**Kick-off: pedestal belt grinder and tube notcher**

Frame, railing and roll-cage shops saw their tubes and then lose time fitting the joints by hand. They want one floor-standing machine that grinds a saddle into a tube's end. The same machine should dress flat faces up to 350 mm long, and grind freehand where the belt runs round a curve. We plan 400 a year.

**Work.** Round steel and stainless tube, 20 to 76 mm outside, joined at any angle from 90 down to 30 degrees. Notches are centred, or offset by up to 25 mm. The operator presses the tube on with 200 N, using no more than 100 N at the hand. Whatever is swapped for another tube size is kept on the machine, for at least six sizes.

**Belt.** Customers stock 100 x 2,000 mm endless belts. Mild steel wants at least 25 m/s, stainless at most 18 m/s.

**Place.** Indoors, dry, one shift a day, among sparks and steel grit. The tube lies 950 to 1,100 mm above the floor. With guards shut, and every lever and stop at its outermost, the machine fits 1.7 x 1.0 m. It weighs no more than 180 kg and can be lifted from one point.

**Connections.** 400 V, 50 Hz, three-phase, through a 16 A IEC 60309 inlet; 76 mm extraction hose.

**Safety.** To EN 60204-1: no restart by itself after a power loss, and an emergency stop within reach at front and back. Opening the machine to change the belt must cut the drive.

**Making.** We are a mid-sized builder of workshop machinery with our own cutting, forming, welding, machining and coating. Outside suppliers offer castings, forgings, mouldings, extrusions, springs, heat treatment, grinding and plating, and the usual catalogues cover standard parts.

## Design

**One belt, three places to work**

The saddle must match the mating tube, so the belt has to run round something of nearly that tube's radius. I use exchangeable steel rollers. The belt adds 2 x 1.5 mm, so rollers from 18 to 74 mm cut 21 to 77 mm, 1 mm over the tube. At the other end the belt runs round the drive pulley, which gives the curved grinding place, and a flat platen goes under the upper strand.

A two-speed motor at 1,400 and 2,800 rpm on a 205 mm pulley gives π x 0.205 x 2,800 / 60 = 30 m/s, and 15 m/s at the slow speed. With the 42 mm roller the centres lie 802 mm apart. The belt length is then 2 x 802 + π x 123.5 + 81.5² / 802 = 2,000 mm, which suits the stock belt.

Changing rollers changes the centre distance: about 778 mm with the 74 mm roller and 820 mm with the 18 mm one. Something must move by 42 mm. If the roller moves, the notch moves with it, and the feed slide has to follow. A separate idler adds another fast bearing in the grit. So the motor moves. Its seat swings on a hinge below it, and the pulley travels 31 mm forward and 20 mm back.

An endless belt must come off sideways. With two fixed side walls, one would have to be unbolted at each change. I therefore carry everything inside the loop from the motor-side wall alone and close the other side with a door.

**Keeping the belt tight and straight**

A handwheel turns an M14 spindle that pushes the seat back through a spring. The spring has 3.2 mm wire, a 20 mm mean diameter and 12 coils, and is compressed from 105 to 80 mm: about 10.8 N/mm x 25 mm = 270 N. Its line passes 233 mm from the hinge and the belt pulls 127 mm above it, so the belt loads the roller with 270 x 233 / 127 = 500 N.

At 3.3 kW the motor gives 11.3 N m, or 110 N at the belt. If grinding drags with half the feed force, 200 N of feed needs 100 N. That is too close on a guess: the drag must be measured before release, and a stronger motor fitted if it is higher.

The pulley is cast aluminium with a crowned rubber tread. The roller is plain, so its fork swings for tracking. One turn of an M10 star knob, 217 mm behind the pivot, turns the fork by 0.4 degree. The fork hangs on a slide that an M10 screw lowers by up to 25 mm for offset notches; two levers lock it.

The roller is C45 on two 608 bearings. Belt and feed together load each with (500 + 200) / 2 = 350 N. At the 7.6 mm relief, 3.5 mm from the bearing's middle, that bends the stub at about 28 MPa.

**Bringing the tube to the roller**

A screw feed with 2 mm pitch would need up to 30 turns for a notch, so I choose a lever. Its grip is 340 mm from the pivot and the driving pin 75 mm to the side of it. At the worst angle 200 N on the tube takes 59 N at the hand, before friction.

The feed slide runs on two 14 mm rods, 102 mm apart, in PTFE-lined bushes behind wipers, because oil there would hold grit. A cross slide with 156 mm of travel sits on top, since the tube's centre shifts in the vise with its diameter. Above it the vise swivels through 60 degrees.

The vise has two V plates and one moving jaw. A 20 mm tube stands 14 mm behind the swivel's centre line at its front, and the jaw reaches 17 mm behind. A 76 mm tube reaches 50.5 mm in front, and the jaw opens to 52 mm. With 2.5 kN of clamping and a friction of 0.15, the jaw alone holds 375 N against 200 N of feed, and the V plates add to that.

**Stand and housing**

The column also has to hold the switchgear and the spare rollers. A cast one with 8 mm walls would weigh about 43 kg, against 24 kg for 4 mm folded sheet, and would use up nearly all the mass allowance. I fold it in two halves and weld 12 mm plates into its ends for the bolts. The motor hangs to the left, so the column stands 58 mm right of the base's middle.

The housing is one folded 5 mm sheet. Dust boxes under both ends of the belt carry 76.1 mm ports. The rear rest is linked to the motor's axis, so it stays about 3 mm off the belt whichever roller is in.

**How 400 a year are made**

That number suits laser cutting, bending and welding without dedicated press tools. It asks for bend radii about equal to the thickness, open corners at crossing bends, and spigots that place turned bosses before welding. Masked faces keep powder off the fits. Feed slide, carriage and vise base are milled, and shafts, post and screws turned. The V plates and jaw face are C45, hardened, because gritty tube rubs there. Only the pulley needs a casting pattern and a rubber mould.

I buy the motor, belt, bearings, lined bushes, ratchet levers, hinges, latch, switches and feet.

**Putting it together**

Stand, housing and seat are welded and coated first. The column goes on the base and the housing on the column. Then come switches, dust boxes, rear rest, roller holder, platen and tensioner post. The motor seat is hung next, followed by tensioner, pulley and belt. The slides, door and vise follow, and the wired electrical cover closes the column.

**Against the brief**

- Tube 20 to 76 mm, 90 to 30 degrees: missed in part. Every size can be gripped, but the opened jaw swings toward the machine. I estimate that one clamping does 48 mm and under at every angle, 60 mm down to 60 degrees, and 76 mm only down to 80. Beyond that the mitre is sawn first or ground in two bites. To meet the brief, the vise must be laid out anew with its jaw opening away from the machine, and the feed lengthened from 59 mm to at least 38 x cos 30° + 38 = 71 mm, for a 76 mm tube cut square. That may cost cross travel, of which at least 52 mm must remain at 30 degrees, where such a tube covers 76 / sin 30° = 152 mm of the 100 mm belt and has to be shifted along it.
- Offset of 25 mm: met. With the 74 mm roller the belt then clears the bulkhead by 5 mm. At 30 mm only 0.4 mm would be left, so the slide's lower slot ends on its lever's stud at 25 mm.
- Flat faces of 350 mm: met, with about 405 mm between the stops. Freehand grinding on a curve: met, at the rear rest.
- 200 N of feed for 100 N at the hand: 59 N before friction, so not shown. The feed tips the slide on bushes 74 mm apart; at a friction of 0.1 I get about 93 N. Friction is to be tested, and the bushes must go further apart if the hand needs more than 100 N.
- Six sizes kept on the machine: met, with eight pairs of slots. The upper four don't take the very largest roller, and the lowest takes only small ones while a loose guard plate is parked over it.
- Belt 100 x 2,000 mm: met at nominal length. On the 18 mm roller 2 mm of the pulley's travel is left, for 4 mm of belt. That must be checked against the belts' tolerance and stretch, and the travel lengthened if it falls short. Speeds: met, 30 m/s for at least 25 and 15 m/s for at most 18.
- Tube height: met, 1,021 mm, within 950 to 1,100.
- Space: met, about 1.5 x 0.9 m of 1.7 x 1.0 m.
- Mass: met, 159 kg, and about 170 kg with the rack full of rollers, against 180 kg. One lifting point: there is an eye on the tensioner's post, but its strength is still open. About 1.7 kN hangs on one M12 bolt in a 5 mm wall, which must be worked out and proof-loaded. The machine is top-heavy and must be lifted only there. In use it must be bolted to the floor, for which the base has four 12 mm holes beside its feet. They take M10 anchors, drawn down only until the rubber feet begin to give.
- Supply and hose: met; the motor draws 6.9 A.
- No restart by itself: met, by a contactor that holds itself in. Emergency stops: met, one under the head on the feed lever's side, 380 mm behind the nose, and one on the rear wall. The rest of EN 60204-1 has no proof yet: the circuit, with its single contactor, must be gone through against it, and bonding and insulation tested.
- Opening cuts the drive: met, by a switch whose tongue leaves with the door. Holding the door shut until the belt stands still: missed. There is no brake, so the belt coasts and must run out before anyone opens the door. The switch must therefore be one that locks the door until then; its standstill relay has to find room in the column, where the rail is full.
- Grit and one-shift duty: to be tested. The roller bearings are wearing parts. I estimate 1,150 h on the 42 mm roller at the fast speed, and 490 h on the 18 mm one, which lasts longer on the slow speed. Mild steel needs the fast one all the same, so the manual has these bearings renewed within 490 h, or sooner if the test in grit wears them out faster.

The model that follows doesn't have the door lock, the new vise layout and the longer feed yet, and it can't be released without them.

design.py (build123d, millimetres) builds the pieces and their assembly, and ends with product, the parts list, where each made piece names the folder of its shop programs. Its other words: bodies: what moves as one, the first standing still; joins: how the copies of a body hold; joints: a tree, each at 0 in the pose drawn; stops: copies that meet at the end of a range; loops: pins that close a linkage; couples: gears, screws, belts and cables; followers: pushed along until they touch; springs: their two ends; order: each copy with the way it comes from, and how far; show: about six seconds of the product at work; along: threaded on before the wire is fixed; carries: the load of its use; yearly: how many are made in a year; spec: the ratings, loads, sizes and flows of such a product; drives: what moves each axis; tools: tool points with their payload; harnesses: wires and cables with their ends, holds and runs, cut to length. Part 1 of 6:

FILE: design.py
"""Pedestal belt grinder and tube notcher: belt 100 x 2000, tube 20 to 76, 30 to 90 degrees."""
from functools import cache
from math import acos, atan2, copysign, cos, degrees, hypot, radians, sin, tan

from build123d import *


LEFT, RIGHT, FORE, AFT, DOWN, UP = (-1, 0, 0), (1, 0, 0), (0, -1, 0), (0, 1, 0), (0, 0, -1), (0, 0, 1)
CUT = Mode.SUBTRACT

# Fasteners, by thread size
PITCH = {4: 0.7, 5: 0.8, 6: 1, 8: 1.25, 10: 1.5, 12: 1.75, 14: 2, 16: 2, 22: 1.5}
CORE = {4: 3.3, 5: 4.2, 6: 5, 8: 6.8, 10: 8.5, 12: 10.2, 14: 12, 16: 14}
CLEAR = {4: 4.5, 5: 5.5, 6: 6.6, 8: 9, 10: 11, 12: 13.5}
HEXAGON = {4: (7, 2.8, 3.2), 5: (8, 3.5, 4.7), 6: (10, 4, 5.2), 8: (13, 5.3, 6.8), 10: (16, 6.4, 8.4), 12: (18, 7.5, 10.8)}  # flats, head, nut
SOCKET = {5: (8.5, 4), 6: (10, 5), 8: (13, 6), 10: (16, 8)}  # head, key
SUNK_KEY = {4: 2.5, 5: 3, 6: 4, 8: 5}
PAN = {4: (8, 3.1), 5: (9.5, 3.7)}
WASHER = {4: (4.3, 9, 0.8), 5: (5.3, 10, 1), 6: (6.4, 12, 1.6), 8: (8.4, 16, 1.6), 10: (10.5, 20, 2), 12: (13, 24, 2.5), 14: (15, 28, 2.5)}
WIDE_WASHER = {8: (8.4, 24, 2), 10: (10.5, 30, 2.5)}
FOOT_WASHER, CLINCH_HOLE = (8.4, 35, 1.5), 6.4
LOCK_WASHER, TOOTHED_WASHER = (10.2, 18.1, 2.2), (13, 20.5, 1)  # drawn flat
CLOSE = {4: 4.3, 6: 6.4, 8: 8.4, 10: 10.3}  # clearance holes that locate
RELIEF = {10: (7.7, 3), 16: (13, 4)}  # groove at the end of a thread: diameter, width
DRILL_POINT, TAP_ROOM, SUNK_HEAD = 0.3, 3, 2.24  # in diameters, pitches and diameters
DOWEL_GRIP, PRESS_GRIP, BOLT_BUSH = 0.02, 0.04, 8.2  # interference of a dowel or key, and of a bush or rod; bore of a bush on an M8 bolt
PIVOT_BUSH_L = 10  # the collar bush on which the feed lever turns and the rear rest slides

# Base
BASE_X, BASE_TOP = -65, 54
BASE_W, BASE_L, BASE_H, BASE_T = 500, 700, 47, 4
FEET = [(x, y) for x in (-225, 225) for y in (-325, 325)]
FLOOR_ANCHORS, ANCHOR_HOLE = [(x, y) for x in (-180, 180) for y in (-325, 325)], 12  # for M10 anchors
FOOT_D, BASE_TOE_W, BASE_TOE_H = 40, 16, 3
STIFFENER_W, STIFFENER_H, STIFFENER_L, STIFFENER_Y = 70, 36, 480, (-205, 245)

# Column
COLUMN_X, COLUMN_W, COLUMN_H, COLUMN_T = -7, 140, 790, 4
COLUMN_BACK, COLUMN_TOE, COLUMN_BROW = 228, -187, -30  # y of the back, and of the front at foot and top
COLUMN_LEAN = degrees(atan2(COLUMN_BROW - COLUMN_TOE, COLUMN_H))
END_PLATE_T = 12
FOOT_PLATE_Y, TOP_PLATE_Y, FOOT_WINDOW_W, FOOT_WINDOW_Y = (-174, 218), (-20, 218), 70, (-100, 140)
COLUMN_BOLTS = [(x, y) for x in (-40, 40) for y in (-140, 180)]
HEAD_BOLTS = [(0, 15), (0, 180)]
RACK_X, RACK_T, RACK_W, RACK_START, RACK_L = 58.5, 3, 55, 43, 707
RACK_FIRST, RACK_PITCH, RACK_SLANT, RACK_TOE = 65, 89.5, 45, (17, 20)
RACK_SLOTS = [(23, 12)] * 4 + [(18, 19)] * 4  # width and depth, from the bottom up
GUARD_W, GUARD_L, GUARD_T, GUARD_X, GUARD_NOTCH = 207, 160, 2, 10, (25, 14)
GUARD_SLIT, GUARD_DEPTH = 71, 42  # place along the rack's edge, depth

# Electrical cover and controls: (y, z) on the column's sides
COVER_Y, COVER_Z, COVER_T = (2, 196), (592, 821), 3
COVER_OPENING = [((8, 192), (622, 779)), ((30, 164), (600, 809))]  # a cross that leaves four ears for the screws
GASKET_T, GASKET_FITTED = 1.5, WASHER[5][2]  # a washer in each of its holes stops the screw
COVER_STUD, STUD_FLANGE, STUD_NECK = (45, 785), 1, 2
TIE_MOUNT, TIE_MOUNT_H = (95, 610), 4.5
LOOM_CLIP, LOOM_ON_COVER, LOOM_ON_COLUMN = (16, 6, 15), (48, 728), (5, 630)  # bundle, hole (it passes the stud's flange), reach; the two ends of the service loop
COVER_SCREWS = [(y, z) for y in (17, 176) for z in (611, 793)]
COVER_GLANDS = [(131, 765 - 35.5 * k) for k in range(3)]
RAIL_SCREWS, RAIL_Y, RAIL_H, RAIL_POLES = [(58, 650), (116, 650)], (13, 127), 7.5, (-15, -5, 5, 16)
RAIL_DEVICES = {"Earth terminal-1": (1, 6, 48, 42), "Fuse terminal-1": (7, 8, 52, 52), "Fuse terminal-2": (15, 8, 52, 52),
                "Contactor-1": (23, 45, 58, 73), "Overload relay-1": (68, 45, 58, 68)}  # start, width, height, depth
TRANSFORMER_Y, TRANSFORMER_Z, TRANSFORMER_HOLES, TRANSFORMER_SLOT = 160, 653, 48, (-19, 5)
TRANSFORMER_SCREWS = [(TRANSFORMER_Y + way * TRANSFORMER_HOLES / 2, TRANSFORMER_Z) for way in (-1, 1)]
CABLE_D, LEAD_D = 9, 6  # the motor's cables; those of the guard switches and the emergency stops
GLAND_H, GLAND_PITCH, GLAND_THREAD, GLAND_PLAY = 24, 1.5, 11, 0.5
GLAND = {20: (24, GLAND_H, CABLE_D), 12: (15, 18, LEAD_D)}  # flats, height, cable; by thread size
COLUMN_GLANDS = [(23, 782), (46, 782)]  # across the column's front, and up its slope
REAR_GLAND_X, REAR_GLAND_Z = 45, 812  # on the column's back, to either side of its middle
JUNCTION, JUNCTION_L, JUNCTION_H, JUNCTION_PITCH, JUNCTION_HOLES = (115, 785), 28, 18, 7, [(0, -12), (0, 12)]  # two through terminals
START, STOP = (125, 720), (170, 720)
MAIN_SWITCH, MAIN_STAGES, MAIN_POSITIONS = (110, 625), 2, (0, 90)
SPEED_SWITCH, SPEED_STAGES, SPEED_POSITIONS = (50, 745), 7, (-90, -45, 0, 45, 90)  # fast and slow backward, off, slow and fast forward
CAM_SWITCH_HOLES, CAM_BODY, CAM_BASE, CAM_STAGE, CAM_TERMINAL = 36, 43, 18, 9.6, (20, 11)
BUTTON_HOLE, BUTTON_STROKE = 22.3, 4
INLET_Z, INLET_HOLES, INLET_BORE = 340, 52, 46
COLUMN_STUDS = [(175, 640), (45, 675)]  # one for the supply's earth alone, one for the cover's
EARTH_RINGS = 1.6  # room for two ring terminals
EARTH_NUTS = (0, HEXAGON[5][2] + EARTH_RINGS)
SUPPLY_D, SUPPLY_Y, SUPPLY_CLIPS_Z, SUPPLY_SHEATH = 11, 160, (440, 545), 20  # the supply cable, and how far its sheath runs past the upper clip

# Housing: heights from here on are above its underside
HEAD_Z = BASE_TOP + COLUMN_H
HALF, WALL = 80, 5
INSIDE = HALF - WALL
NOSE_Y, HOOD_Y, REAR_Y = -666, -465, 488
NOSE_H, LIP_H, HOOD_H, REAR_H = 112, 52, 238.5, 211
NOSE_R, NOSE_GUSSET, NOSE_NOTCH_W, NOSE_NOTCH_Z = 14, (12, 10), 18, 45
CHAMFER_L, CHAMFER_H = 64.5, REAR_H - WALL * tan(radians(22.5))  # the rear wall's slope, and where it starts on the inner face
ROOF_SLOPE = 2.7
HOOD_L, LID_AT, ROOF_L = 232, 649, 885  # along the roof from its front edge
LEDGE_DROP, LEDGE_W, LEDGE_ENDS = 18.5, 26, (LID_AT - WALL, HOOD_L + 9)
SHAFT_SLOT_Y, SHAFT_SLOT_W = (320, 360), 66
DUST_GRIDS, DUST_SLOTS_X, DUST_SLOT_W = [(-451, -361), (376, 451)], range(-56, 57, 14), 9
RIB_Y, RIB_Z, RIB_W, RIB_T = -284, (11, 272), 20, 15
WORK_STOP_W, WORK_STOP_T, WORK_STOP_Z = 120, 6, (-17, 36)
NIP_BAR_T, NIP_BAR_Z = 4, (-9.5, -1.5)  # on the rear roof's edge, 3.5 off the belt
BULKHEAD_Y, BULKHEAD_T = -483, 8
BAFFLE_Y, BAFFLE_H, BAFFLE_T, BAFFLE_LEAN, BAFFLE_SNIPE = -350, 80, 3, 30, 6
REAR_WINDOW_W, REAR_WINDOW_Z, REAR_WINDOW_RISE = 124, 154, 52  # it runs on up the slope, to 80 above the rest

# Guards
KNUCKLE, KNUCKLES, LEAF_T, HINGE_PIN = 3.5, 6, 1.5, 3.5
LID_W, LID_L, LID_T, LID_SKIRT, LID_LIP = 144, 408, 1.5, 16.5, 20
LID_HINGE, SHIELD_HINGE = (150, 16), (145, 25)  # length, leaf
TRIM_W, TRIM_H, TRIM_L = 4.5, 12.5, 399
SHIELD_W, SHIELD_L, SHIELD_T, SHIELD_SINK, SHIELD_AT, SHIELD_RAISED = 145, 151, 4, 6.5, -5, 116
SHIELD_SCREWS = [(-52.5, -18), (-17.5, -12.5), (17.5, -18), (52.5, -12.5)]
HATCH_AT, HATCH_W, HATCH_SKIRT = 60, 144, 45  # its hinge lies on the slope, so that its weight keeps it shut or open
LID_OPEN, HATCH_OPEN, DOOR_OPEN, SHIELD_RANGE = 181, 186, 200, (-123, 35)
DOOR_T, DOOR_GAP, DOOR_SILL, DOOR_STEP, DOOR_CREST = 2, 1, LIP_H + 3, LID_AT + 4, ROOF_L - 9
DOOR_AXIS, DOOR_HINGE_Z = (HALF + 6, REAR_Y - WALL - DOOR_GAP / 2), (56, 177)
DOOR_KNOB, LATCH = (-444, 210), (-115, 204)  # the quarter-turn handle and the socket screw that draw the door tight
DOOR_BOSS_D, LATCH_BOSS_L, DOOR_SPIGOT = 15, 20, 12
TEE_L, TEE_W, TEE_T, TEE_STEM, TEE_H = 32, 8, 5, 11, 33  # the handle's bar, its stem, and its height above the door
KNOB_THREAD, KNOB_PITCH, KNOB_FLATS, KNOB_NUT, KNOB_HOUSING_H, KNOB_SHAFT, KNOB_SQUARE = 16, 1, 14, (19, 2.8), 10, 10, 7
PAWL_REACH, PAWL_W, PAWL_T, PAWL_RAMP = 22, 14, 2, (2.5, 1)
DOOR_LUG_W, DOOR_LUG_H, DOOR_LUG_T = 24, 10, 3  # the belt on the largest roller passes under it
PAWL_GRIP = DOOR_T + DOOR_LUG_T
WING_STUD, LATCH_SCREW_L = 16, 30
KEEPER_LEGS, KEEPER_W, KEEPER_T = (48, 38), 26, 6

# Guard switches and emergency stops: outside the housing, out of the grit
SWITCH_X, SWITCH_Y, SWITCH_W, SWITCH_L, SWITCH_HEAD = 29, -215, 31, 96, 28  # from the middle of its head
SWITCH_HOLES, SWITCH_MOUTH = [(-10, 19), (10, 19)], (7.5, 19)
TONGUE_X, TONGUE_W, TONGUE_T, TONGUE_HOLES = (-6, 45.5), 16, 3, [(27.5, 0), (39.5, 0)]
TONGUE_BRACKET_T, TONGUE_BRACKET_Y, TONGUE_BRACKET_TOP = 3, (14, 44), 100
TONGUE_TAB_X, TONGUE_TAB_H, TONGUE_SETTING = 21, 20, 3  # the tongue is set in slots, with the door hanging
STOP_ALL, STOP_PLATE_T = (40, -286, -37), 4  # on the feed lever's side, behind the front box
REAR_STOP_ALL = (-10, REAR_Y, 42)  # under the rear rest, facing whoever works there
STOP_BOX_W, STOP_BOX_H, STOP_BOX_SEAM, STOP_BOX_WALL, STOP_BOX_ENTRY = 68, 53, 27, 2.5, 20.4
STOP_COLLAR, MUSHROOM, MUSHROOM_RISE, MUSHROOM_STROKE = (29.5, 11), (40, 19), 39, 5  # diameter and height of collar and head
STOP_BOX_HOLES = [(x, y) for x in (-20, 20) for y in (-27, 27)]
STOP_BOX_SCREWS = STOP_BOX_HOLES[::3]
SENSOR_Z, SENSOR_GAP, SENSOR_W, SENSOR_L, SENSOR_T = 187, 2, 26, 36, 13  # the hatch's switch and its magnet, side by side
SENSOR_HOLES, SENSOR_LEAD = [(19, -11), (19, 11)], 6  # from the faces that look at each other
FLOOR_CLIPS, WALL_CLIPS = [(64, -158), (64, 300), (-64, 300)], [(-72, 110), (-72, 30)]
CLIP_REACH, CLIP_FOOT = 12, 2

# Dust boxes and rear rest
BOX_W, BOX_T, BOX_SCREW_X = 134, 2, 40
FRONT_BOX_Y, FRONT_BOX_H = (-467, -349), 123
REAR_BOX_Y, REAR_BOX_H, REAR_BOX_LIP = (366, 490), 127, (512, 44)
BOX_SCREWS_Y, BOX_TABS = (-492, -334, 351, 468), (35, 25, 25, 54)  # from the front to the rear
PORT_D, PORT_T, PORT_L, PORT_FLANGE, PORT_FLANGE_T, PORT_HOLES = 76.1, 2, 40, 94, 4, 76
FRONT_PORT, REAR_PORT = (-401, -53), (428, -66)
REST_ARM_T, REST_ARM_BOLTS = 15, [(258, 31), (455, 36)]
REST_HEAD_Y, REST_HEAD_Z = (436, 545), 132
REST_ARM = [(241, 44, 2), (241, -35, 2), (380, -35, 90), (REST_HEAD_Y[1], 67, 30), (REST_HEAD_Y[1], REST_HEAD_Z, 14), (REST_HEAD_Y[0], REST_HEAD_Z, 14),
            (REST_HEAD_Y[0], 35, 30), (405, -2, 20), (275, -2, 3), (275, 44, 2)]  # y, z, radius
REST_Y, REST_Z, REST_T, REST_W = (451, 578), 164, 8, 116  # 3 off the belt, and just above the pulley's axis
REST_RANGE, REST_KNOBS = (-1, 3), [(-25, 560), (25, 560)]  # the table is set on its bracket, from 2 to 6 off the belt
REST_GUIDES, REST_SLOT = [(450, 116), (530, 116), (490, 66)], (-33, 26)  # the bracket slides on three bushes, further than the pulley can swing
REST_BRACKET_X, REST_BRACKET_Y = (-PIVOT_BUSH_L - HALF - REST_ARM_T, 45), (532, REST_Y[1])
REST_LEG_Y, REST_LEG_Z, REST_KEEL_Y, REST_KEEL_Z, REST_EAR_R = 408, 100, (450, 540), 51, 14
LINK_PIN, LINK_T, LINK_W, LINK_EYE, LINK_PLAY = (510, 150), 5, 20, 96, 0.3  # the link from the motor's axis to the bracket

# Motor (IEC 100L, B3), seat and pulley
MOTOR_X, MOTOR_Z = -93, 162  # shaft shoulder, axis
MOTOR_H, MOTOR_A, MOTOR_B, MOTOR_C, MOTOR_FOOT = 100, 160, 140, 63, 11
SHAFT_D, SHAFT_L = 28, 60
KEY_W, KEY_H, KEY_L, KEYSEAT, KEYWAY = 8, 7, 50, 4, 3.3  # DIN 6885, with its depths in shaft and hub
MOTOR_L, COWL_L, COWL_D, COWL_T, COWL_SCREW_Z, COWL_THREAD = 334, 102, 192, 1.2, 93, 10
TERMINAL_BOX_W, TERMINAL_BOX_Z, MOTOR_BOARD = 104, -86, 45  # its terminal board lies so far behind the glands
MOTOR_GLANDS = [(TERMINAL_BOX_W / 2, y, TERMINAL_BOX_Z + z) for y, z in ((120, -15), (120, 15), (94, 32))]  # slow, fast, thermostats
MOTOR_CAP, CAP_SCREWS, CAP_THREAD = -1, [polar(33, angle) for angle in (90, 210, 330)], 12  # the bearing cap's face and holes
SHAFT_GUARD_Y, SHAFT_GUARD_W, SHAFT_GUARD_T, SHAFT_GUARD_BORE = (-12, 24), 104, 2, 53
GUARD_RING_D, GUARD_RING_T = 77, 6  # between the bearing cap and the guard; the rest's link turns on it
SEAT_X, SEAT_Y, SEAT_Z, SEAT_T = (-315, -131), 234, (24, 269), 10
MOTOR_Y = SEAT_Y + SEAT_T + MOTOR_H
MOTOR_BOLTS = [(MOTOR_X - MOTOR_C - b, MOTOR_Z + a) for b in (0, MOTOR_B) for a in (-MOTOR_A / 2, MOTOR_A / 2)]
JACK_SCREWS = [(x + 12, z + 13) for x, z in MOTOR_BOLTS]
MOTOR_EARTH, SEAT_STUD, BOND_RING = (MOTOR_A / 2 + 13, -MOTOR_C - MOTOR_B / 2), (-175, 38), EARTH_RINGS / 2  # on the motor's foot and the seat's back
PIVOT_Y, PIVOT_Z, PIVOT_D, PIVOT_BOSS, PIVOT_SPIGOT = 328, 35, 25, 50, 30
SEAT_BUSH_D = 28
LUG_X, LUG_T, LUG_H, LUG_PLAY = (-271, -150), 20, 50, 0.4
HINGE_WASHER, PULLEY_WASHER = (10.5, 36, 4), (10.5, 44, 5)
PULLEY_D, PULLEY_W, PULLEY_HUB = 205, 108, 50
TREAD, TREAD_W = 8, 104  # the mould centres on the bare ends of the rim
HUB_RING = (SHAFT_D + 0.1, 40, 2)  # hardened; it spreads the end bolt's force from the shaft's shoulder over the hub
HUB_Z, HUB_TURNED, HUB_CAST, WEB_Z = (MOTOR_X + HUB_RING[2], MOTOR_X + SHAFT_L + 1), 31, 56, (-46, -34)
BELT_W, BELT_T = 100, 1.5

# Tensioner
SPINDLE_X, POST_Y, POST_Z, POST_D = -179, 13, 148, 35
TILT_Y, TILT_Z, TILT_W, TILT_H, TILT_T = 180, 224, 39, 30, 22
CHEEK_T, CHEEK_GAP, CHEEK_Y, CHEEK_TOP = 8, 40, 167, 240
LONG_CHEEK_Z, SHORT_CHEEK_Z = (27, 27), (185, 115)  # the lower edge at the front and at the seat
CHEEK_SNIPE = 6  # clears the tip of a motor bolt
SPINDLE_RISE = degrees(atan2(TILT_Z - POST_Z, TILT_Y - POST_Y))
SPINDLE_REACH = hypot(TILT_Z - POST_Z, TILT_Y - POST_Y)
SPRING_D, SPRING_WIRE, SPRING_COILS, SPRING_FREE, SPRING_L = 23.2, 3.2, 12, 105, 80
SPRING_END = SPINDLE_REACH - TILT_T / 2 - WASHER[14][2]
SPINDLE_D, SPINDLE_NUT_FLATS, SPINDLE_NUT_H, TENSION_GAP = 14, 25, 13, 4
TENSION_RANGE = (-53, 37)  # slackens the belt on a roller of 74, and tightens it on one of 18
SPINDLE_NUTS = (SPRING_END - SPRING_L - SPINDLE_NUT_H, SPINDLE_REACH + TILT_T / 2 + TENSION_GAP)
SPINDLE_END = SPINDLE_NUTS[1] + SPINDLE_NUT_H + 2
WHEEL_AT, WHEEL_D, WHEEL_RIM, WHEEL_HUB, WHEEL_BORE, WHEEL_PIN = 92, 100, 15, 26, 12, 7
WHEEL_GRIP = ((WHEEL_D - WHEEL_RIM) / 2, 0, 86.5)  # the seat of the grip's screw
POST_L, POST_JOURNAL = 75, 28
SWIVEL_SPIGOT, SWIVEL_GROOVE, POST_PILOT, POST_SPOT = (20, 30), 15, 18, (11, 16.5)  # spot face: diameter, distance from the axis
SWIVEL_HEAD, SWIVEL_NECK = 20, (12.4, 6.3)  # neck for the tip of the post's screw: diameter, width
EYE_W, EYE_T, EYE_PITCH, EYE_D, EYE_PLAY = 80, 10, 130, 33, 1

# Roller, holder and platen
AXIS_Z, ROLLER_Y, ROLLER_D, ROLLER_W = 177, -458, 42, 112
BEARING_X, BEARING_BORE, BEARING_D, BEARING_W = 61, 8, 22, 7  # bearing 608
ROLLER_NECK, ROLLER_SHOULDER = 17, 12  # the neck lies in the rack's slots; the shoulder touches the bearing's inner ring only
ROLLER_SEAT, ROLLER_RELIEF, ROLLER_CENTRE = BEARING_BORE + 0.006, 1.1, 3  # 8 k5
PRONG_T, PRONG_H, PRONG_NOSE, PRONG_TIP_H, PRONG_RISE = 9, 50, 12, 40, (8, 24)
PLUNGER_AHEAD, PLUNGER_L = 5, 15
PLUNGERS = [(x, -PLUNGER_AHEAD) for x in (-BEARING_X - PRONG_T / 2, BEARING_X + PRONG_T / 2)]
PRONG_SEAT, PRONG_SEAT_W = BEARING_D + 0.04, BEARING_W + 0.3
CROSSBAR_Y, ARM_T, ARM_W, ARM_END, ARM_GUSSET = (-416, -396), 20, 24, -106, 60
TRACK_X, TRACK_Y, TRACK_PIN, TRACK_ANGLE = -29, -280, 12, 0.5
TRACK_BORE = TRACK_PIN + 0.03  # runs on a bought dowel
TAIL_T, TAIL_OUTLINE = 10, [(-48, -14, 2), (42, -14, 2), (42, 46, 2), (-12, 42), (-48, 14)]  # about the spring bolt
TAIL_X = TRACK_X - ARM_W / 2 - TAIL_T
CLEVIS_W, CLEVIS_H, CLEVIS_SLOT_X, CLEVIS_SLOT_Z = 35, 45, (-ARM_W / 2 - 3, 16), (-ARM_T / 2, ARM_T / 2 + 0.6)
CLEVIS_SHIM = (12.1, 18, 0.5)  # chosen to leave the arm 0.1 of play at most
KNOB_Y, SPRING_BOLT_Y, TRACK_BOSS, TRACK_BOSS_D, KNOB_STUD = -63, -90, 6, 25, 50
TRACK_SPIGOT = 18  # carries the boss's thread through the wall
DIE_SPRING_X, DIE_SPRING_L = TAIL_X + TAIL_T + WIDE_WASHER[8][2], 30  # 38 free
CLAMP_Y, CLAMP_Z, CLAMP_BAR_W, CLAMP_BAR_END = -312, (138, 202), 20, 14
LIFT_X, LIFT_Y, LIFT_SEAT, LIFT_COLLAR_Z, LIFT_WASHER = -63, -372, 245.5, 226, (10.5, 30, 1.5)
LIFT_HOLE, LIFT_SPIGOT, LIFT_BORE, LIFT_PLAY = 13, 12.6, 10.2, 0.1  # the seat reaches through the roof, and the collar runs on its flat end
LIFT_RANGE = (-25, 2)  # of the roller from the tube's axis
LIFT_NUT_Y, LIFT_NUT_Z = (LIFT_Y - 18, LIFT_Y + 22), (LIFT_COLLAR_Z - 27, LIFT_COLLAR_Z - 3)
LIFT_SLIDE_Y, LIFT_SLIDE_Z, LIFT_SLIDE_T, LIFT_WEB, CLAMP_BAR_T = (-358, -260), (115, 231), 20, 7, 12
LIFT_WAY_Y, LIFT_SLOT_W = (CLAMP_Y - CLAMP_BAR_W / 2 - 0.1, CLAMP_Y + CLAMP_BAR_W / 2 + 0.1), 10.2
LIFT_KNOB_D, LIFT_KNOB_H, LIFT_SEAT_D, LIFT_THREAD = 25, 33, 30, (-79, -25)
TOMMY_D, TOMMY_L, TOMMY_Z, TOMMY_TURN = 5, 80, 27, 64
POINTER_Y, POINTER_Z, POINTER_SLOT_W, POINTER_SLOT_Z, POINTER_SPACER = -422, 195, 14, (148, 200), (6.4, 12, 5)
SCALE_Y, SCALE_Z, SCALE_W, SCALE_H, SCALE_T = -405, 175, 15, 48, 1
SCALE_TICKS = [((1 - SCALE_W / 2, 2 if k % 5 == 0 else -2), 2 * k) for k in range(-10, 11)]  # ends, height
PLATEN_L, PLATEN_W, PLATEN_T, GRAPHITE_T = 420, 104, 6, 1
PLATEN_START = (-237, 228)  # where the flat begins: on the belt's line over the largest roller, 3 under the work stop
PLATEN_CROWN, PLATEN_SWEEP, PLATEN_TOE = 300, 20, 10  # ahead of it the platen is rolled, so that the belt from any roller meets no edge
PLATEN_TAIL, PLATEN_DROOP, PLATEN_BEND = 32, 12, 8  # the rear end is bent down
PLATEN_BOLT, PLATEN_LUG = (-235, 213), (20, 25)
BRACKET_TOE, BRACKET_TIP, BRACKET_W = 25, 30, 80  # the platen's bracket

# Feed slide and lever
FEED_ROD_X, FEED_ROD_Z, FEED_ROD_D, ROD_PLAY = 51, 44, 14, 0.05
FEED_RODS = [(x, FEED_ROD_Z) for x in (-FEED_ROD_X, FEED_ROD_X)]
FEED_X, FEED_Y, FEED_Z = (-68, 72), (-650, -555), (31, 56)
FEED_BACK, FEED_IN = NOSE_Y + WALL - FEED_Y[0], 48
FEED_ROD_L = BULKHEAD_Y - NOSE_Y - WALL
BUSH_D, BUSH_L, WIPER_D, WIPER_L = 16, 15, 20, 3
LEVER_PIVOT, LEVER_PIN = (-45, -580), (30, -612)
LEVER_ANGLE = degrees(atan2(LEVER_PIN[1] - LEVER_PIVOT[1], LEVER_PIN[0] - LEVER_PIVOT[0]))
LEVER_Z, LEVER_W, LEVER_T, LEVER_L, LEVER_BUSH, LEVER_PLAY = -PIVOT_BUSH_L, 36, 8, 252, 12, 0.4
LEVER_CRANK, LEVER_DROP, LEVER_TAPER, PIVOT_COLLAR = (112, 220), 7, 10, 25
DRIVE_BODY, DRIVE_NECK = 20, WALL + 1 - LEVER_Z  # the drive bush is thicker above the floor
STUB_D, STUB_L, GRIP_AT, GRIP_L = 20, 140, 271, 137

# Cross slide
TRAY_X, TRAY_Y, TRAY_W, TRAY_T, TRAY_H = (-60, 206), -607, 100, 5, 47
TRAY_SCREWS = [(x, TRAY_Y + y) for x in (-34, 65) for y in (-28, 28)]
CROSS_ROD_Y, CROSS_ROD_Z, CROSS_ROD_D = 41, 94, 12
CROSS_ROD_L = TRAY_X[1] - TRAY_X[0] - 2 * TRAY_T
CARRIAGE_X, CARRIAGE_W, CARRIAGE_L, CARRIAGE_Z = 13, 100, 98, (97, 116)
CROSS_RANGE = (TRAY_X[0] + TRAY_T + CARRIAGE_W / 2 - CARRIAGE_X, TRAY_X[1] - TRAY_T - CARRIAGE_W / 2 - CARRIAGE_X)
LOCK_PLATE_T, LOCK_PIN_D, LOCK_PIN_HOLE, LOCK_PINS = 8, 6, 6.3, [(-40, -24), (40, 24)]
LOCK_STUD_Z, LOCK_PIN_Z = 16, -18  # the stud's top and the pins' lower ends, from the carriage's underside
LOCK_HUB_D, LOCK_HUB_H, LOCK_ANGLE, BALL_AT, BALL_D = 45, 16, -98, 144, 40
LOCK_BORE, LOCK_ROD_ENDS, LOCK_SHOULDER = 11.9, (9.5, BALL_AT + 16), BALL_AT - HEXAGON[10][2]
LOCK_SOCKET, LOCK_DRILL, LOCK_RUN_ON = 13, 11.7, 0.6  # the rod's reamed seat in the hub, and the flat drill that goes on below it
LOCK_Z = CROSS_ROD_Z - CROSS_ROD_D / 2 - LOCK_PLATE_T
LOCK_SHIM = (12.1, 18, 1)  # chosen from 0.1 to 1.8, so that the lever comes tight pointing forward: 0.1 turns it by 21 degrees

# Vise: from the swivel's centre on the carriage
VISE_X, VISE_Y = 5, -578
VISE_ENDS, VISE_W, VISE_T = (-88, 120), 64, 22
TUBE_Z = AXIS_Z - CARRIAGE_Z[1]
SECTOR_R, SECTOR_T, SWIVEL_R, SWIVEL_AT, SWIVEL_RANGE = 68, 9, 57, -61.5, 60
SECTOR_X, SECTOR_BLEND = (-48, 42), 6.5
SWIVEL_CENTRE = (VISE_X - CARRIAGE_X, VISE_Y - TRAY_Y)
SWIVEL_SCREW = tuple(Vector(*SWIVEL_CENTRE) + Vector(*polar(SWIVEL_R, SWIVEL_AT)))[:2]
INDEX_AT, INDEX_R, TICK_R, TICK_W, TICK_DEPTH = -120, (SECTOR_R - 4, SECTOR_R + 1), (SECTOR_R + 1.5, SECTOR_R + 6.5), 1, 0.3
TICKS_AT = range(INDEX_AT, INDEX_AT + SWIVEL_RANGE + 1, 10)
BASE_COUNTERBORE = (15, 9)
BLOCK_X, JAW_TOP, VEE_T, VEE_ROOT, VEE_TIP, VEE_HALF = (-87, -50), 96, 10, -37, -12, 30
VEE = [(VEE_TIP, TUBE_Z - VEE_HALF), (VEE_ROOT, TUBE_Z, 4.5), (VEE_TIP, TUBE_Z + VEE_HALF)]
VEE_BOLTS, BLOCK_SCREWS, BLOCK_TOE = [(-71, 85), (-40, 35)], [(-70, -16), (-70, 16)], (-32, 45)
JAW_X, JAW_Z, JAW_W, JAW_T = (9, 154), (VISE_T + 0.5, 88), VISE_W + 0.4, 4  # the folded body of the moving jaw
JAW_SIDE_Z, JAW_SIDE_T, JAW_SIDE_R = 9.5, 4, 2
JAW_FACE_W, JAW_FACE_Z, JAW_FACE_T, JAW_SCREWS = 60, (25, 80), 5, [(-17, 45), (17, 45)]
THRUST_W, THRUST_Z, THRUST_T = 50, (36, 76), 10
THRUST_X = (JAW_X[0] + JAW_T, JAW_X[0] + JAW_T + THRUST_T)
JAW_KEY, JAW_KEY_L, JAW_KEY_Z = 4, 115, 12  # a rib on each side that runs in the base
KEY_GROOVE_Z, KEY_RUN_OUT = (JAW_KEY_Z - 0.2, JAW_KEY_Z + JAW_KEY + 0.2), 16
VISE_NUT_X, VISE_NUT_W, VISE_NUT_TOP, VISE_NUT_SCREWS = (71, 111), 55, TUBE_Z + 18, [(91, -17), (91, 17)]
JAW_RANGE = (VEE_TIP - JAW_X[0], VISE_NUT_X[0] - THRUST_X[1])
VISE_SCREW_END, VISE_PIN, COLLAR_D, COLLAR_L = 195, 14, 28, 10
DEPTH_RANGE = (-FEED_IN, BULKHEAD_Y - FEED_Y[1] - FEED_IN - COLLAR_L)
VISE_COLLAR_X = JAW_X[1] - JAW_T - COLLAR_L - 0.2
VISE_SCREW_D, VISE_SLEEVE_D, VISE_PILOT, VISE_THREAD = 16, 22, 10, (THRUST_X[1], 134)
STOP_X, STOP_Y, STOP_Z, STOP_D, STOP_PLAY = -125, 8, 58, 18, 0.06
STOP_BRACKET_W, STOP_BRACKET_H, STOP_FOOT, STOP_BOSS, STOP_SCREWS, STOP_COUNTERBORE = 20, 60, 13, 15, 22, (11, 6)
STOP_END, STOP_L, STOP_ARM_L, STOP_ARM_T, STOP_SPIGOT, STOP_TAB, STOP_TAB_W, STOP_TAB_T = -142, 162, 120, 5, 12, 14, 44, 3
STOP_RANGE = (STOP_END + VISE_W / 2 + VEE_T, STOP_END + STOP_L - STOP_Y + STOP_BRACKET_W / 2)

# Adjustable clamping levers: thread, stud, reach, hub, height of the hub and of the handle's knee
HEIGHT_LEVER, STOP_LEVER = (10, 25, 78, 20, 29, 36), (6, 20, 63, 16, 26, 31)
VISE_LEVER = (12, 20, 92, 24, 40, 58)  # it passes the tray's end with the carriage at its left stop and the smallest tube
HEIGHT_LEVER_TURNS, VISE_LEVER_TURN, STOP_LEVER_TURN, WHEEL_TURN = (120, 163), -35, 130, 28
HANDLE_SCREW = (5, 8)  # comes with each lever and with the handwheel's grip


# Sketching and placing

def span(ends):
    return ends[1] - ends[0]


def about(width):
    return -width / 2, width / 2


def side(x=0):
    """The plane at x that is drawn in (y, z) and extrudes to the right."""
    return Plane.YZ.offset(x)


def front(y=0):
    """The plane at y that is drawn in (x, z) and extrudes forward."""
    return Plane.XZ.offset(-y)


def aim(at, way, spin=0):
    """The place at a point whose z points along one of the six ways."""
    return Plane(at, x_dir=AFT if way[0] else RIGHT, z_dir=way).location * Rot(0, 0, spin)


def point(place, *offset):
    return list((place * Pos(*offset)).position)


def heading(place, way=UP):
    return list((place * Pos(*way)).position - place.position)


def outline(*corners):
    """A face through corners (u, v) or (u, v, radius)."""
    points, ends, edges = [Vector(c[0], c[1]) for c in corners], [], []
    for k, corner in enumerate(corners):
        here, radius = points[k], corner[2] if len(corner) > 2 else 0
        back, on = (points[k - 1] - here).normalized(), (points[(k + 1) % len(points)] - here).normalized()
        half = acos(max(-1, back.dot(on))) / 2
        ends.append((here + back * radius / tan(half), here + on * radius / tan(half)))
        if radius:
            edges.append(Edge.make_three_point_arc(ends[k][0], here + (back + on).normalized() * radius * (1 / sin(half) - 1), ends[k][1]))
    edges += [Edge.make_line(a[1], b[0]) for a, b in zip(ends, ends[1:] + ends[:1]) if (a[1] - b[0]).length > 1e-6]
    face = Face(Wire.combine(edges)[0])
    return face if face.normal_at().Z > 0 else -face


def folded(t, *corners, r=None):
    """The section of a sheet that lies to the right of a line through corners; its bends have the inner radii r, or else t, or t + 2 in plate."""
    r = r or [t if t < 6 else t + 2] * (len(corners) - 2)
    points, near, far = [Vector(*c) for c in corners], [], []
    ways = [(b - a).normalized() for a, b in zip(points, points[1:])]
    for here, inner, a, b in zip(points, [0, *r, 0], ways[:1] + ways, ways + ways[-1:]):
        across = here + Vector(a.Y + b.Y, -a.X - b.X) * t / (1 + a.dot(b))
        turn = a.cross(b).Z
        radii = (0, 0) if abs(turn) < 1e-9 else (inner, inner + t) if turn > 0 else (inner + t, inner)
        near.append((here.X, here.Y, radii[0]))
        far.append((across.X, across.Y, radii[1]))
    return outline(*near, *far[::-1])


def prism(face, plane, length, mode=Mode.ADD):
    extrude(plane * face, amount=length, dir=plane.z_dir, mode=mode)


def flange(a, b, section):
    """Folds a section (x, outward) from the edge a to b of a wall that is drawn anticlockwise in (y, z)."""
    along = Vector(0, *b) - Vector(0, *a)
    prism(section, Plane((0, *a), x_dir=RIGHT, z_dir=along), along.length)


def rectangle(u, v, radius=0):
    return outline((u[0], v[0], radius), (u[1], v[0], radius), (u[1], v[1], radius), (u[0], v[1], radius))


def block(x, y, z, radius=0, mode=Mode.ADD):
    prism(rectangle(x, y, radius), Plane.XY.offset(z[0]), span(z), mode)


def turned(*corners, mode=Mode.ADD):
    """Revolves corners (r, z) about z."""
    revolve(Plane.XZ * outline(*corners), Axis.Z, mode=mode)


def rounds(d, plane, length, places=((0, 0),), mode=Mode.ADD):
    for place in places:
        prism(Pos(*place) * Face(Wire.make_circle(d / 2)), plane, length, mode)


def holes(d, plane, depth, places=((0, 0),)):
    rounds(d, plane, depth, places, CUT)


def drilled(d, plane, depth, places=((0, 0),)):
    """Blind holes that end in the drill's point."""
    half = Plane.XZ * outline((0, 0), (d / 2, 0), (d / 2, depth), (0, depth + copysign(DRILL_POINT * d, depth)))
    for place in places:
        mouth = plane.location * Pos(*place)
        revolve(mouth * half, Axis(mouth.position, plane.z_dir), mode=CUT)


def tapped(d, plane, depth, places=((0, 0),)):
    """Blind threads; the core hole runs on below them."""
    holes(d, plane, depth, places)
    drilled(CORE[d], plane, depth + copysign(TAP_ROOM * PITCH[d], depth), places)


def groove(d, ends):
    """Turns a groove down to the diameter d between two heights."""
    turned((d / 2, ends[0]), (d, ends[0]), (d, ends[1]), (d / 2, ends[1]), mode=CUT)


def relief(d, z, way):
    """The groove in which a thread runs out, from the height z up (1) or down (-1)."""
    groove(RELIEF[d][0], (z, z + way * RELIEF[d][1]))


def slot(a, b, width):
    """A round-ended face between two centres."""
    along = Vector(*b) - Vector(*a)
    shape = rectangle((-width / 2, along.length + width / 2), about(width), width / 2)
    return Pos(*a) * Rot(0, 0, degrees(atan2(along.Y, along.X))) * shape


def hexagon(flats):
    return outline(*[polar(flats / 2 / cos(radians(30)), 60 * k) for k in range(6)])


def square(pitch, centre=(0, 0)):
    return [(centre[0] + u, centre[1] + v) for u in about(pitch) for v in about(pitch)]


def belt_normal(a, b):
    """The angle at which a belt that runs anticlockwise leaves the circle a (y, z, radius) and meets the circle b."""
    dy, dz = b[0] - a[0], b[1] - a[1]
    return degrees(atan2(dz, dy) - acos((a[2] - b[2]) / hypot(dy, dz))) % 360


ROLLER_CIRCLE, PULLEY_CIRCLE = (ROLLER_Y, AXIS_Z, ROLLER_D / 2), (MOTOR_Y, MOTOR_Z, PULLEY_D / 2)
CROWN_REACH = (PLATEN_CROWN + PLATEN_T) * tan(radians(PLATEN_SWEEP / 2))
PLATEN_FACE = [tuple(Vector(-CROWN_REACH, 0) - Vector(*polar(CROWN_REACH + PLATEN_TOE, PLATEN_SWEEP)))[:2], (-CROWN_REACH, 0),
               (PLATEN_L, 0), tuple(Vector(PLATEN_L, 0) + Vector(*polar(PLATEN_TAIL, -PLATEN_DROOP)))[:2]]

# Frames of the modules; ROOF and PLATEN lie in the housing's frame
HEAD = Pos(0, 0, HEAD_Z)
ROOF = Pos(0, HOOD_Y, HOOD_H) * Rot(ROOF_SLOPE, 0, 0)
PLATEN = Pos(0, *PLATEN_START) * Rot(belt_normal(PULLEY_CIRCLE, (*PLATEN_START, 0)) - 90, 0, 0) * Pos(0, 0, -PLATEN_T - GRAPHITE_T)
BELT_BENDS = [ROLLER_CIRCLE, PULLEY_CIRCLE, (*point(PLATEN, 0, 0, -PLATEN_CROWN)[1:], PLATEN_CROWN + PLATEN_T + GRAPHITE_T)]
COLUMN_FRONT = Pos(COLUMN_X, COLUMN_TOE, BASE_TOP) * Rot(-COLUMN_LEAN, 0, 0)
FRONT_GLANDS = [COLUMN_FRONT * aim((x, 0, z), FORE) for x, z in COLUMN_GLANDS]
LEAD_GLANDS = FRONT_GLANDS + [aim((COLUMN_X + x, COLUMN_BACK, REAR_GLAND_Z), AFT) for x in (REAR_GLAND_X, -REAR_GLAND_X)]
RACK = COLUMN_FRONT * Pos(0, 0, RACK_START)
GUARD = Pos(GUARD_X - COLUMN_X, 0, 0) * RACK * Pos(0, -RACK_W, GUARD_SLIT) * Rot(RACK_SLANT, 0, 0) * Pos(0, 0, -GUARD_DEPTH)
LID = HEAD * ROOF * Pos(0, LID_AT, KNUCKLE)
SHIELD_SEAT = HEAD * ROOF * Pos(0, SHIELD_AT, KNUCKLE)
SHIELD = SHIELD_SEAT * Rot(-SHIELD_RAISED, 0, 0)
SLOPE = Pos(0, 0, REAR_H) * Rot(0, 0, 180) * Rot(45, 0, 0)  # on the rear wall, with y up its slope
HATCH = HEAD * Pos(0, REAR_Y, 0) * SLOPE * Pos(0, HATCH_AT, KNUCKLE)
SWITCH = HEAD * Pos(SWITCH_X, SWITCH_Y, -SWITCH_W / 2)
HATCH_SHEET = HATCH * Pos(0, 0, LEAF_T - KNUCKLE)
SENSOR = HEAD * aim((-HATCH_W / 2 - SENSOR_GAP, REAR_Y, SENSOR_Z), AFT, 180)
MAGNET = HEAD * aim((-HATCH_W / 2, REAR_Y + LEAF_T + DOOR_T, SENSOR_Z), AFT)
QUARTER_TURN = HEAD * aim((HALF, *DOOR_KNOB), RIGHT, 90)
STOP_BOXES = [HEAD * aim(STOP_ALL, RIGHT, -90), HEAD * aim(REAR_STOP_ALL, AFT, -90)]
STOP_GLANDS, STOP_PLUGS = ([box * aim((0, way[1] * STOP_BOX_W / 2, STOP_BOX_SEAM / 2), way) for box in STOP_BOXES] for way in (AFT, FORE))
LEAD_CLIPS = [HEAD * aim((x, y, 0), DOWN, 0 if x > 0 else 180) for x, y in FLOOR_CLIPS] + [HEAD * aim((x, REAR_Y, z), AFT, 180) for x, z in WALL_CLIPS]
MOTOR = HEAD * aim((MOTOR_X, MOTOR_Y, MOTOR_Z), RIGHT, -90)
MOTOR_BOND = MOTOR * aim((MOTOR_EARTH[0], MOTOR_FOOT - MOTOR_H, MOTOR_EARTH[1]), AFT)
SEAT_BOND = HEAD * aim((SEAT_STUD[0], SEAT_Y + SEAT_T, SEAT_STUD[1]), AFT)
COWL_SCREWS = [Rot(0, 0, 45 + 90 * k) * aim((COWL_D / 2, 0, COWL_SCREW_Z), RIGHT) for k in range(4)]
PULLEY = HEAD * aim((0, MOTOR_Y, MOTOR_Z), RIGHT, -90)
POST = HEAD * aim((-HALF, POST_Y, POST_Z), LEFT)
SPINDLE = HEAD * Pos(SPINDLE_X, POST_Y, POST_Z) * Rot(SPINDLE_RISE - 90, 0, 0)
WHEEL = SPINDLE * Rot(0, 0, WHEEL_TURN)
LIFT = HEAD * Pos(LIFT_X, LIFT_Y, LIFT_SEAT + LIFT_WASHER[2]) * Rot(0, 0, TOMMY_TURN)
LEVER = HEAD * Pos(*LEVER_PIVOT, LEVER_Z) * Rot(0, 0, LEVER_ANGLE)
LOCK = HEAD * Pos(CARRIAGE_X, TRAY_Y, LOCK_Z - LOCK_SHIM[2] - LOCK_HUB_H / 2) * Rot(0, 0, LOCK_ANGLE)
VISE = HEAD * Pos(VISE_X, VISE_Y, CARRIAGE_Z[1])
VISE_SCREW = VISE * aim((0, 0, TUBE_Z), RIGHT, VISE_LEVER_TURN)
LENGTH_STOP = VISE * aim((STOP_X, STOP_END, STOP_Z), FORE)
COVER_X, CONTROLS_X = COLUMN_X - COLUMN_W / 2 - GASKET_FITTED, COLUMN_X + COLUMN_W / 2
MAIN_SEAT, SPEED_SEAT = (aim((CONTROLS_X - COLUMN_T, *place), RIGHT) for place in (MAIN_SWITCH, SPEED_SWITCH))
JUNCTION_SEAT = aim((CONTROLS_X - COLUMN_T, *JUNCTION), LEFT)
SUPPLY_CLIPS = [aim((CONTROLS_X - COLUMN_T, SUPPLY_Y, z), LEFT) for z in SUPPLY_CLIPS_Z]
COLUMN_BONDS = [aim((CONTROLS_X - COLUMN_T, *place), LEFT) for place in COLUMN_STUDS]
LOOM_CLIPS = [aim((COVER_X, *LOOM_ON_COVER), RIGHT, -60), aim((CONTROLS_X - COLUMN_T, *LOOM_ON_COLUMN), LEFT, 180)]


def roof(along, below=0):
    """(y, z) of a place along the roof and below its face."""
    return tuple(point(ROOF, 0, along, -below)[1:])


def seen_from(frame, y, z):
    """(along, above) of a place in the housing, measured in a sloping frame."""
    return point(frame.inverse(), 0, y, z)[1:]


BRACKET_AT, BRACKET_DROP = seen_from(PLATEN, POST_Y, POST_Z)


# Standard parts

def shank(d, length):
    turned((0, 0), (d / 2, 0), (d / 2, 0.6 - length), (d / 2 - 0.6, -length), (0, -length))


def hex_head(flats, height):
    edge = 0.06 * flats
    turned((0, 0), (flats / 2, 0), (0.58 * flats, edge), (0.58 * flats, height - edge), (flats / 2, height), (0, height))
    prism(hexagon(flats + 0.01), Plane.XY, height, Mode.INTERSECT)


@cache
def make_bolt(d, length):
    with BuildPart() as bolt:
        hex_head(*HEXAGON[d][:2])
        shank(d, length)
    return bolt.part


@cache
def make_cap_screw(d, length):
    head, key = SOCKET[d]
    with BuildPart() as screw:
        turned((0, 0), (head / 2, 0), (head / 2, 0.9 * d), (head / 2 - 0.09 * d, d), (0, d))
        prism(hexagon(key), Plane.XY.offset(d), -0.55 * d, CUT)
        shank(d, length)
    return screw.part


@cache
def make_sunk_screw(d, length):
    with BuildPart() as screw:
        turned((0, 0), (SUNK_HEAD * d / 2, 0), (d / 2, (1 - SUNK_HEAD) * d / 2), (d / 2, 0.6 - length), (d / 2 - 0.6, -length), (0, -length))
        prism(hexagon(SUNK_KEY[d]), Plane.XY, -0.4 * d, CUT)
    return screw.part


@cache
def make_pan_screw(d, length):
    head, height = PAN[d]
    with BuildPart() as screw:
        turned((0, 0), (head / 2, 0), (head / 2, height, 0.55 * height), (0, height))
        for u, v in ((d, 0.9), (0.9, d)):
            block(about(u), about(v), (height / 2, height), mode=CUT)
        shank(d, length)
    return screw.part


@cache
def make_handle_screw():
    d, length = HANDLE_SCREW
    with BuildPart() as screw:
        turned((0, 0), (0.95 * d, 0), (0.95 * d, 0.6 * d, 0.35 * d), (0, 0.6 * d))
        prism(hexagon(SUNK_KEY[d]), Plane.XY.offset(0.6 * d), -0.4 * d, CUT)
        shank(d, length)
    return screw.part


@cache
def make_set_screw(d, length):
    with BuildPart() as screw:
        shank(d, length)
        prism(hexagon(d / 2), Plane.XY, -0.45 * d, CUT)
    return screw.part


@cache
def make_nut(d, thin=False, locking=False):
    flats, height = HEXAGON[d][0], d / 2 if thin else HEXAGON[d][2]
    with BuildPart() as nut:
        hex_head(flats, height)
        if locking:
            turned((0, height), (0.47 * flats, height), (0.4 * flats, height + 0.3 * d), (0, height + 0.3 * d))
        holes(d, Plane.XY, 2 * d)
    return nut.part


@cache
def make_clinch_nut():
    with BuildPart() as nut:
        turned((2.5, -0.9), (CLINCH_HOLE / 2, -0.9), (CLINCH_HOLE / 2, 0), (4.35, 0), (4.35, 2), (2.5, 2))
    return nut.part

@cache
def make_weld_stud():
    with BuildPart() as stud:
        turned((0, 0), (3.25, 0), (3.25, STUD_FLANGE), (2.2, STUD_FLANGE), (2.2, STUD_NECK), (2.5, STUD_NECK), (2.5, 15.5), (2, 16), (0, 16))
    return stud.part


@cache
def make_ring(bore, outside, length):
    """A washer, bush, tube or coil spring, standing on z = 0."""
    with BuildPart() as ring:
        rounds(outside, Plane.XY, length)
        holes(bore, Plane.XY, length)
    return ring.part


@cache
def make_wiper():
    lip, case = FEED_ROD_D / 2, WIPER_D / 2 + PRESS_GRIP
    with BuildPart() as wiper:
        turned((lip, 0), (lip + 1.5, 1), (lip + 1.5, 0), (case, 0), (case, WIPER_L), (lip + 0.8, WIPER_L), (lip, 0.6))
    return wiper.part


@cache
def make_dowel(d, length):
    with BuildPart() as pin:
        rounds(d, Plane.XY, length)
        chamfer(pin.edges().filter_by(GeomType.CIRCLE), 0.1 * d)
    return pin.part


def make_pulley_key():
    with BuildPart() as key:
        with BuildSketch():
            SlotOverall(KEY_L, KEY_W)
        extrude(amount=KEY_H)
        chamfer(key.edges().filter_by(Plane.XY), 0.3)
    return key.part


@cache
def make_clamp_lever(d, stud, reach, hub, height, knee):
    with BuildPart() as lever:
        for x, z, wide, deep in ((0, height - 10, 0.75, 0.7), (0.8 * reach, knee, 0.55, 0.4), (0.86 * reach, knee, 0.55, 0.55), (reach, knee + 3, 0.45, 0.3)):
            with BuildSketch(Plane((x, 0, z), x_dir=AFT, z_dir=RIGHT)):
                RectangleRounded(wide * hub, deep * hub, 0.1 * hub)
        loft(ruled=True)
        turned((0, 0.37 * height), (hub / 2, 0.37 * height), (hub / 2, 0.66 * height), (0.42 * hub, height, 1.5), (0, height))
        prism(hexagon(0.72 * hub), Plane.XY, 0.37 * height)
        holes(HANDLE_SCREW[0], Plane.XY.offset(height), -HANDLE_SCREW[1] - 1)
        shank(d, stud)
    return lever.part


def make_vise_lever():
    with BuildPart() as lever:
        add(make_clamp_lever(*VISE_LEVER))
        holes(4, side(-15), 30, [(0, -VISE_PIN)])  # pinned to the screw
    return lever.part


def make_star_knob():
    with BuildPart() as knob:
        with BuildSketch(Plane.XY.offset(18)) as star:
            Circle(25)
            with PolarLocations(28, 7):
                Circle(7.5, mode=CUT)
            fillet(star.vertices(), 3)
        extrude(amount=14)
        fillet(knob.edges().group_by(Axis.Z)[-1], 2)
        turned((0, 0), (10, 0), (12, 18), (0, 18))
        shank(10, KNOB_STUD)
    return knob.part


@cache
def make_wing_knob():
    with BuildPart() as knob:
        turned((0, 0), (6, 0), (5, 14), (0, 14))
        prism(rectangle((-15, 15), (9, 17), 2), front(2.5), 5)
        shank(6, WING_STUD)
    return knob.part


def knob_neck(play=0):
    """The section of the quarter-turn housing's thread, whose two flats keep it from turning in the door."""
    return (Face(Wire.make_circle((KNOB_THREAD + play) / 2)) & rectangle(about(2 * KNOB_THREAD), about(KNOB_FLATS + play))).face()


def make_knob_housing():
    with BuildPart() as housing:
        turned((0, 0), (11, 0), (11, 4, 1), (8, 5), (7.5, KNOB_HOUSING_H), (0, KNOB_HOUSING_H))
        prism(knob_neck(), Plane.XY, 0.1 - PAWL_GRIP)
        holes(KNOB_SHAFT + 0.1, Plane.XY.offset(-PAWL_GRIP), PAWL_GRIP + KNOB_HOUSING_H)
    return housing.part


def make_knob_nut():
    with BuildPart() as nut:
        prism(hexagon(KNOB_NUT[0]), Plane.XY, KNOB_NUT[1])
        holes(KNOB_THREAD, Plane.XY, KNOB_NUT[1])
    return nut.part


def make_door_knob():
    shoulder, end = KNOB_HOUSING_H + 0.1, -PAWL_GRIP - PAWL_T + 0.2
    with BuildPart() as knob:
        turned((0, -PAWL_GRIP), (KNOB_SHAFT / 2, -PAWL_GRIP), (KNOB_SHAFT / 2, shoulder), (TEE_STEM / 2 + 1, shoulder), (TEE_STEM / 2, shoulder + 3), (TEE_STEM / 2, TEE_H, 1), (0, TEE_H))
        prism(rectangle(about(TEE_L), (TEE_H - TEE_W, TEE_H), 1.5), front(TEE_T / 2), TEE_T)
        block(about(KNOB_SQUARE), about(KNOB_SQUARE), (end, -PAWL_GRIP))
        holes(4, Plane.XY.offset(end), 8)
    return knob.part


def make_knob_pawl():
    (a, b), (run, rise) = about(PAWL_W), PAWL_RAMP
    with BuildPart() as pawl:
        block((a, PAWL_REACH), (a, b), (-PAWL_T, 0), 4)
        prism(outline((a, -PAWL_T), (b, -PAWL_T), (b, -rise), (b - run, 0), (a + run, 0), (a, -rise)), side(a), PAWL_REACH - a, Mode.INTERSECT)  # its ramps draw the door in
        block(about(KNOB_SQUARE + 0.1), about(KNOB_SQUARE + 0.1), (-PAWL_T, 0), mode=CUT)
    return pawl.part


def make_ball_knob():
    with BuildPart() as ball:
        with Locations((0, 0, BALL_D / 2 - 3)):
            Sphere(BALL_D / 2)
        holes(BALL_D, Plane.XY, -5)
        holes(10, Plane.XY, 19)
    return ball.part


def make_handwheel():
    ring, level = WHEEL_GRIP[0], WHEEL_HUB - 2
    with BuildPart() as wheel:
        with Locations(Pos(0, 0, level) * Rot(0, 0, 60)):
            Torus(ring, WHEEL_RIM / 2)
        turned((0, 0), (12, 0), (12, 11), (15, 12), (14, WHEEL_HUB, 3), (0, WHEEL_HUB))
        for angle in (0, 120, 240):
            with BuildSketch(Plane((*polar(8, angle), level - 6), x_dir=(*polar(1, angle + 90), 0), z_dir=(*polar(ring - 8, angle), 6))):
                RectangleRounded(13, 8, 3)
            extrude(amount=ring - 8)
        grip = outline((0, 4.5), (5, 4.5), (5, 9), (7, 10), (9, 50), (8.5, 64, 3), (0, 64))
        revolve(Pos(ring, 0, level) * (Plane.XZ * grip), Axis((ring, 0, 0), UP))
        holes(2 * HANDLE_SCREW[0], Plane(WHEEL_GRIP), HANDLE_SCREW[0])
        holes(HANDLE_SCREW[0], Plane(WHEEL_GRIP), -HANDLE_SCREW[1] - 1)
        holes(WHEEL_BORE, Plane.XY, WHEEL_HUB)
        holes(4, front(15), 30, [(0, WHEEL_PIN)])
    return wheel.part


def make_grip():
    bore = STUB_D / 2 - 0.25
    with BuildPart() as grip:
        turned((bore, 0), (13, 0, 1.5), (18.5, 55, 300), (14, 108, 60), (17.5, GRIP_L - 4, 4), (14, GRIP_L), (0, GRIP_L), (0, GRIP_L - 8), (bore, GRIP_L - 8))
        with Locations(*[(0, 0, z) for z in range(24, 88, 4)]), PolarLocations(17.8, 4, 20):
            Box(6, 24, 2, mode=CUT)  # four fields of ribs
        holes(12, Plane.XY.offset(GRIP_L), -1.5)
        holes(3, Plane.XY.offset(GRIP_L), -8)  # vent
    return grip.part
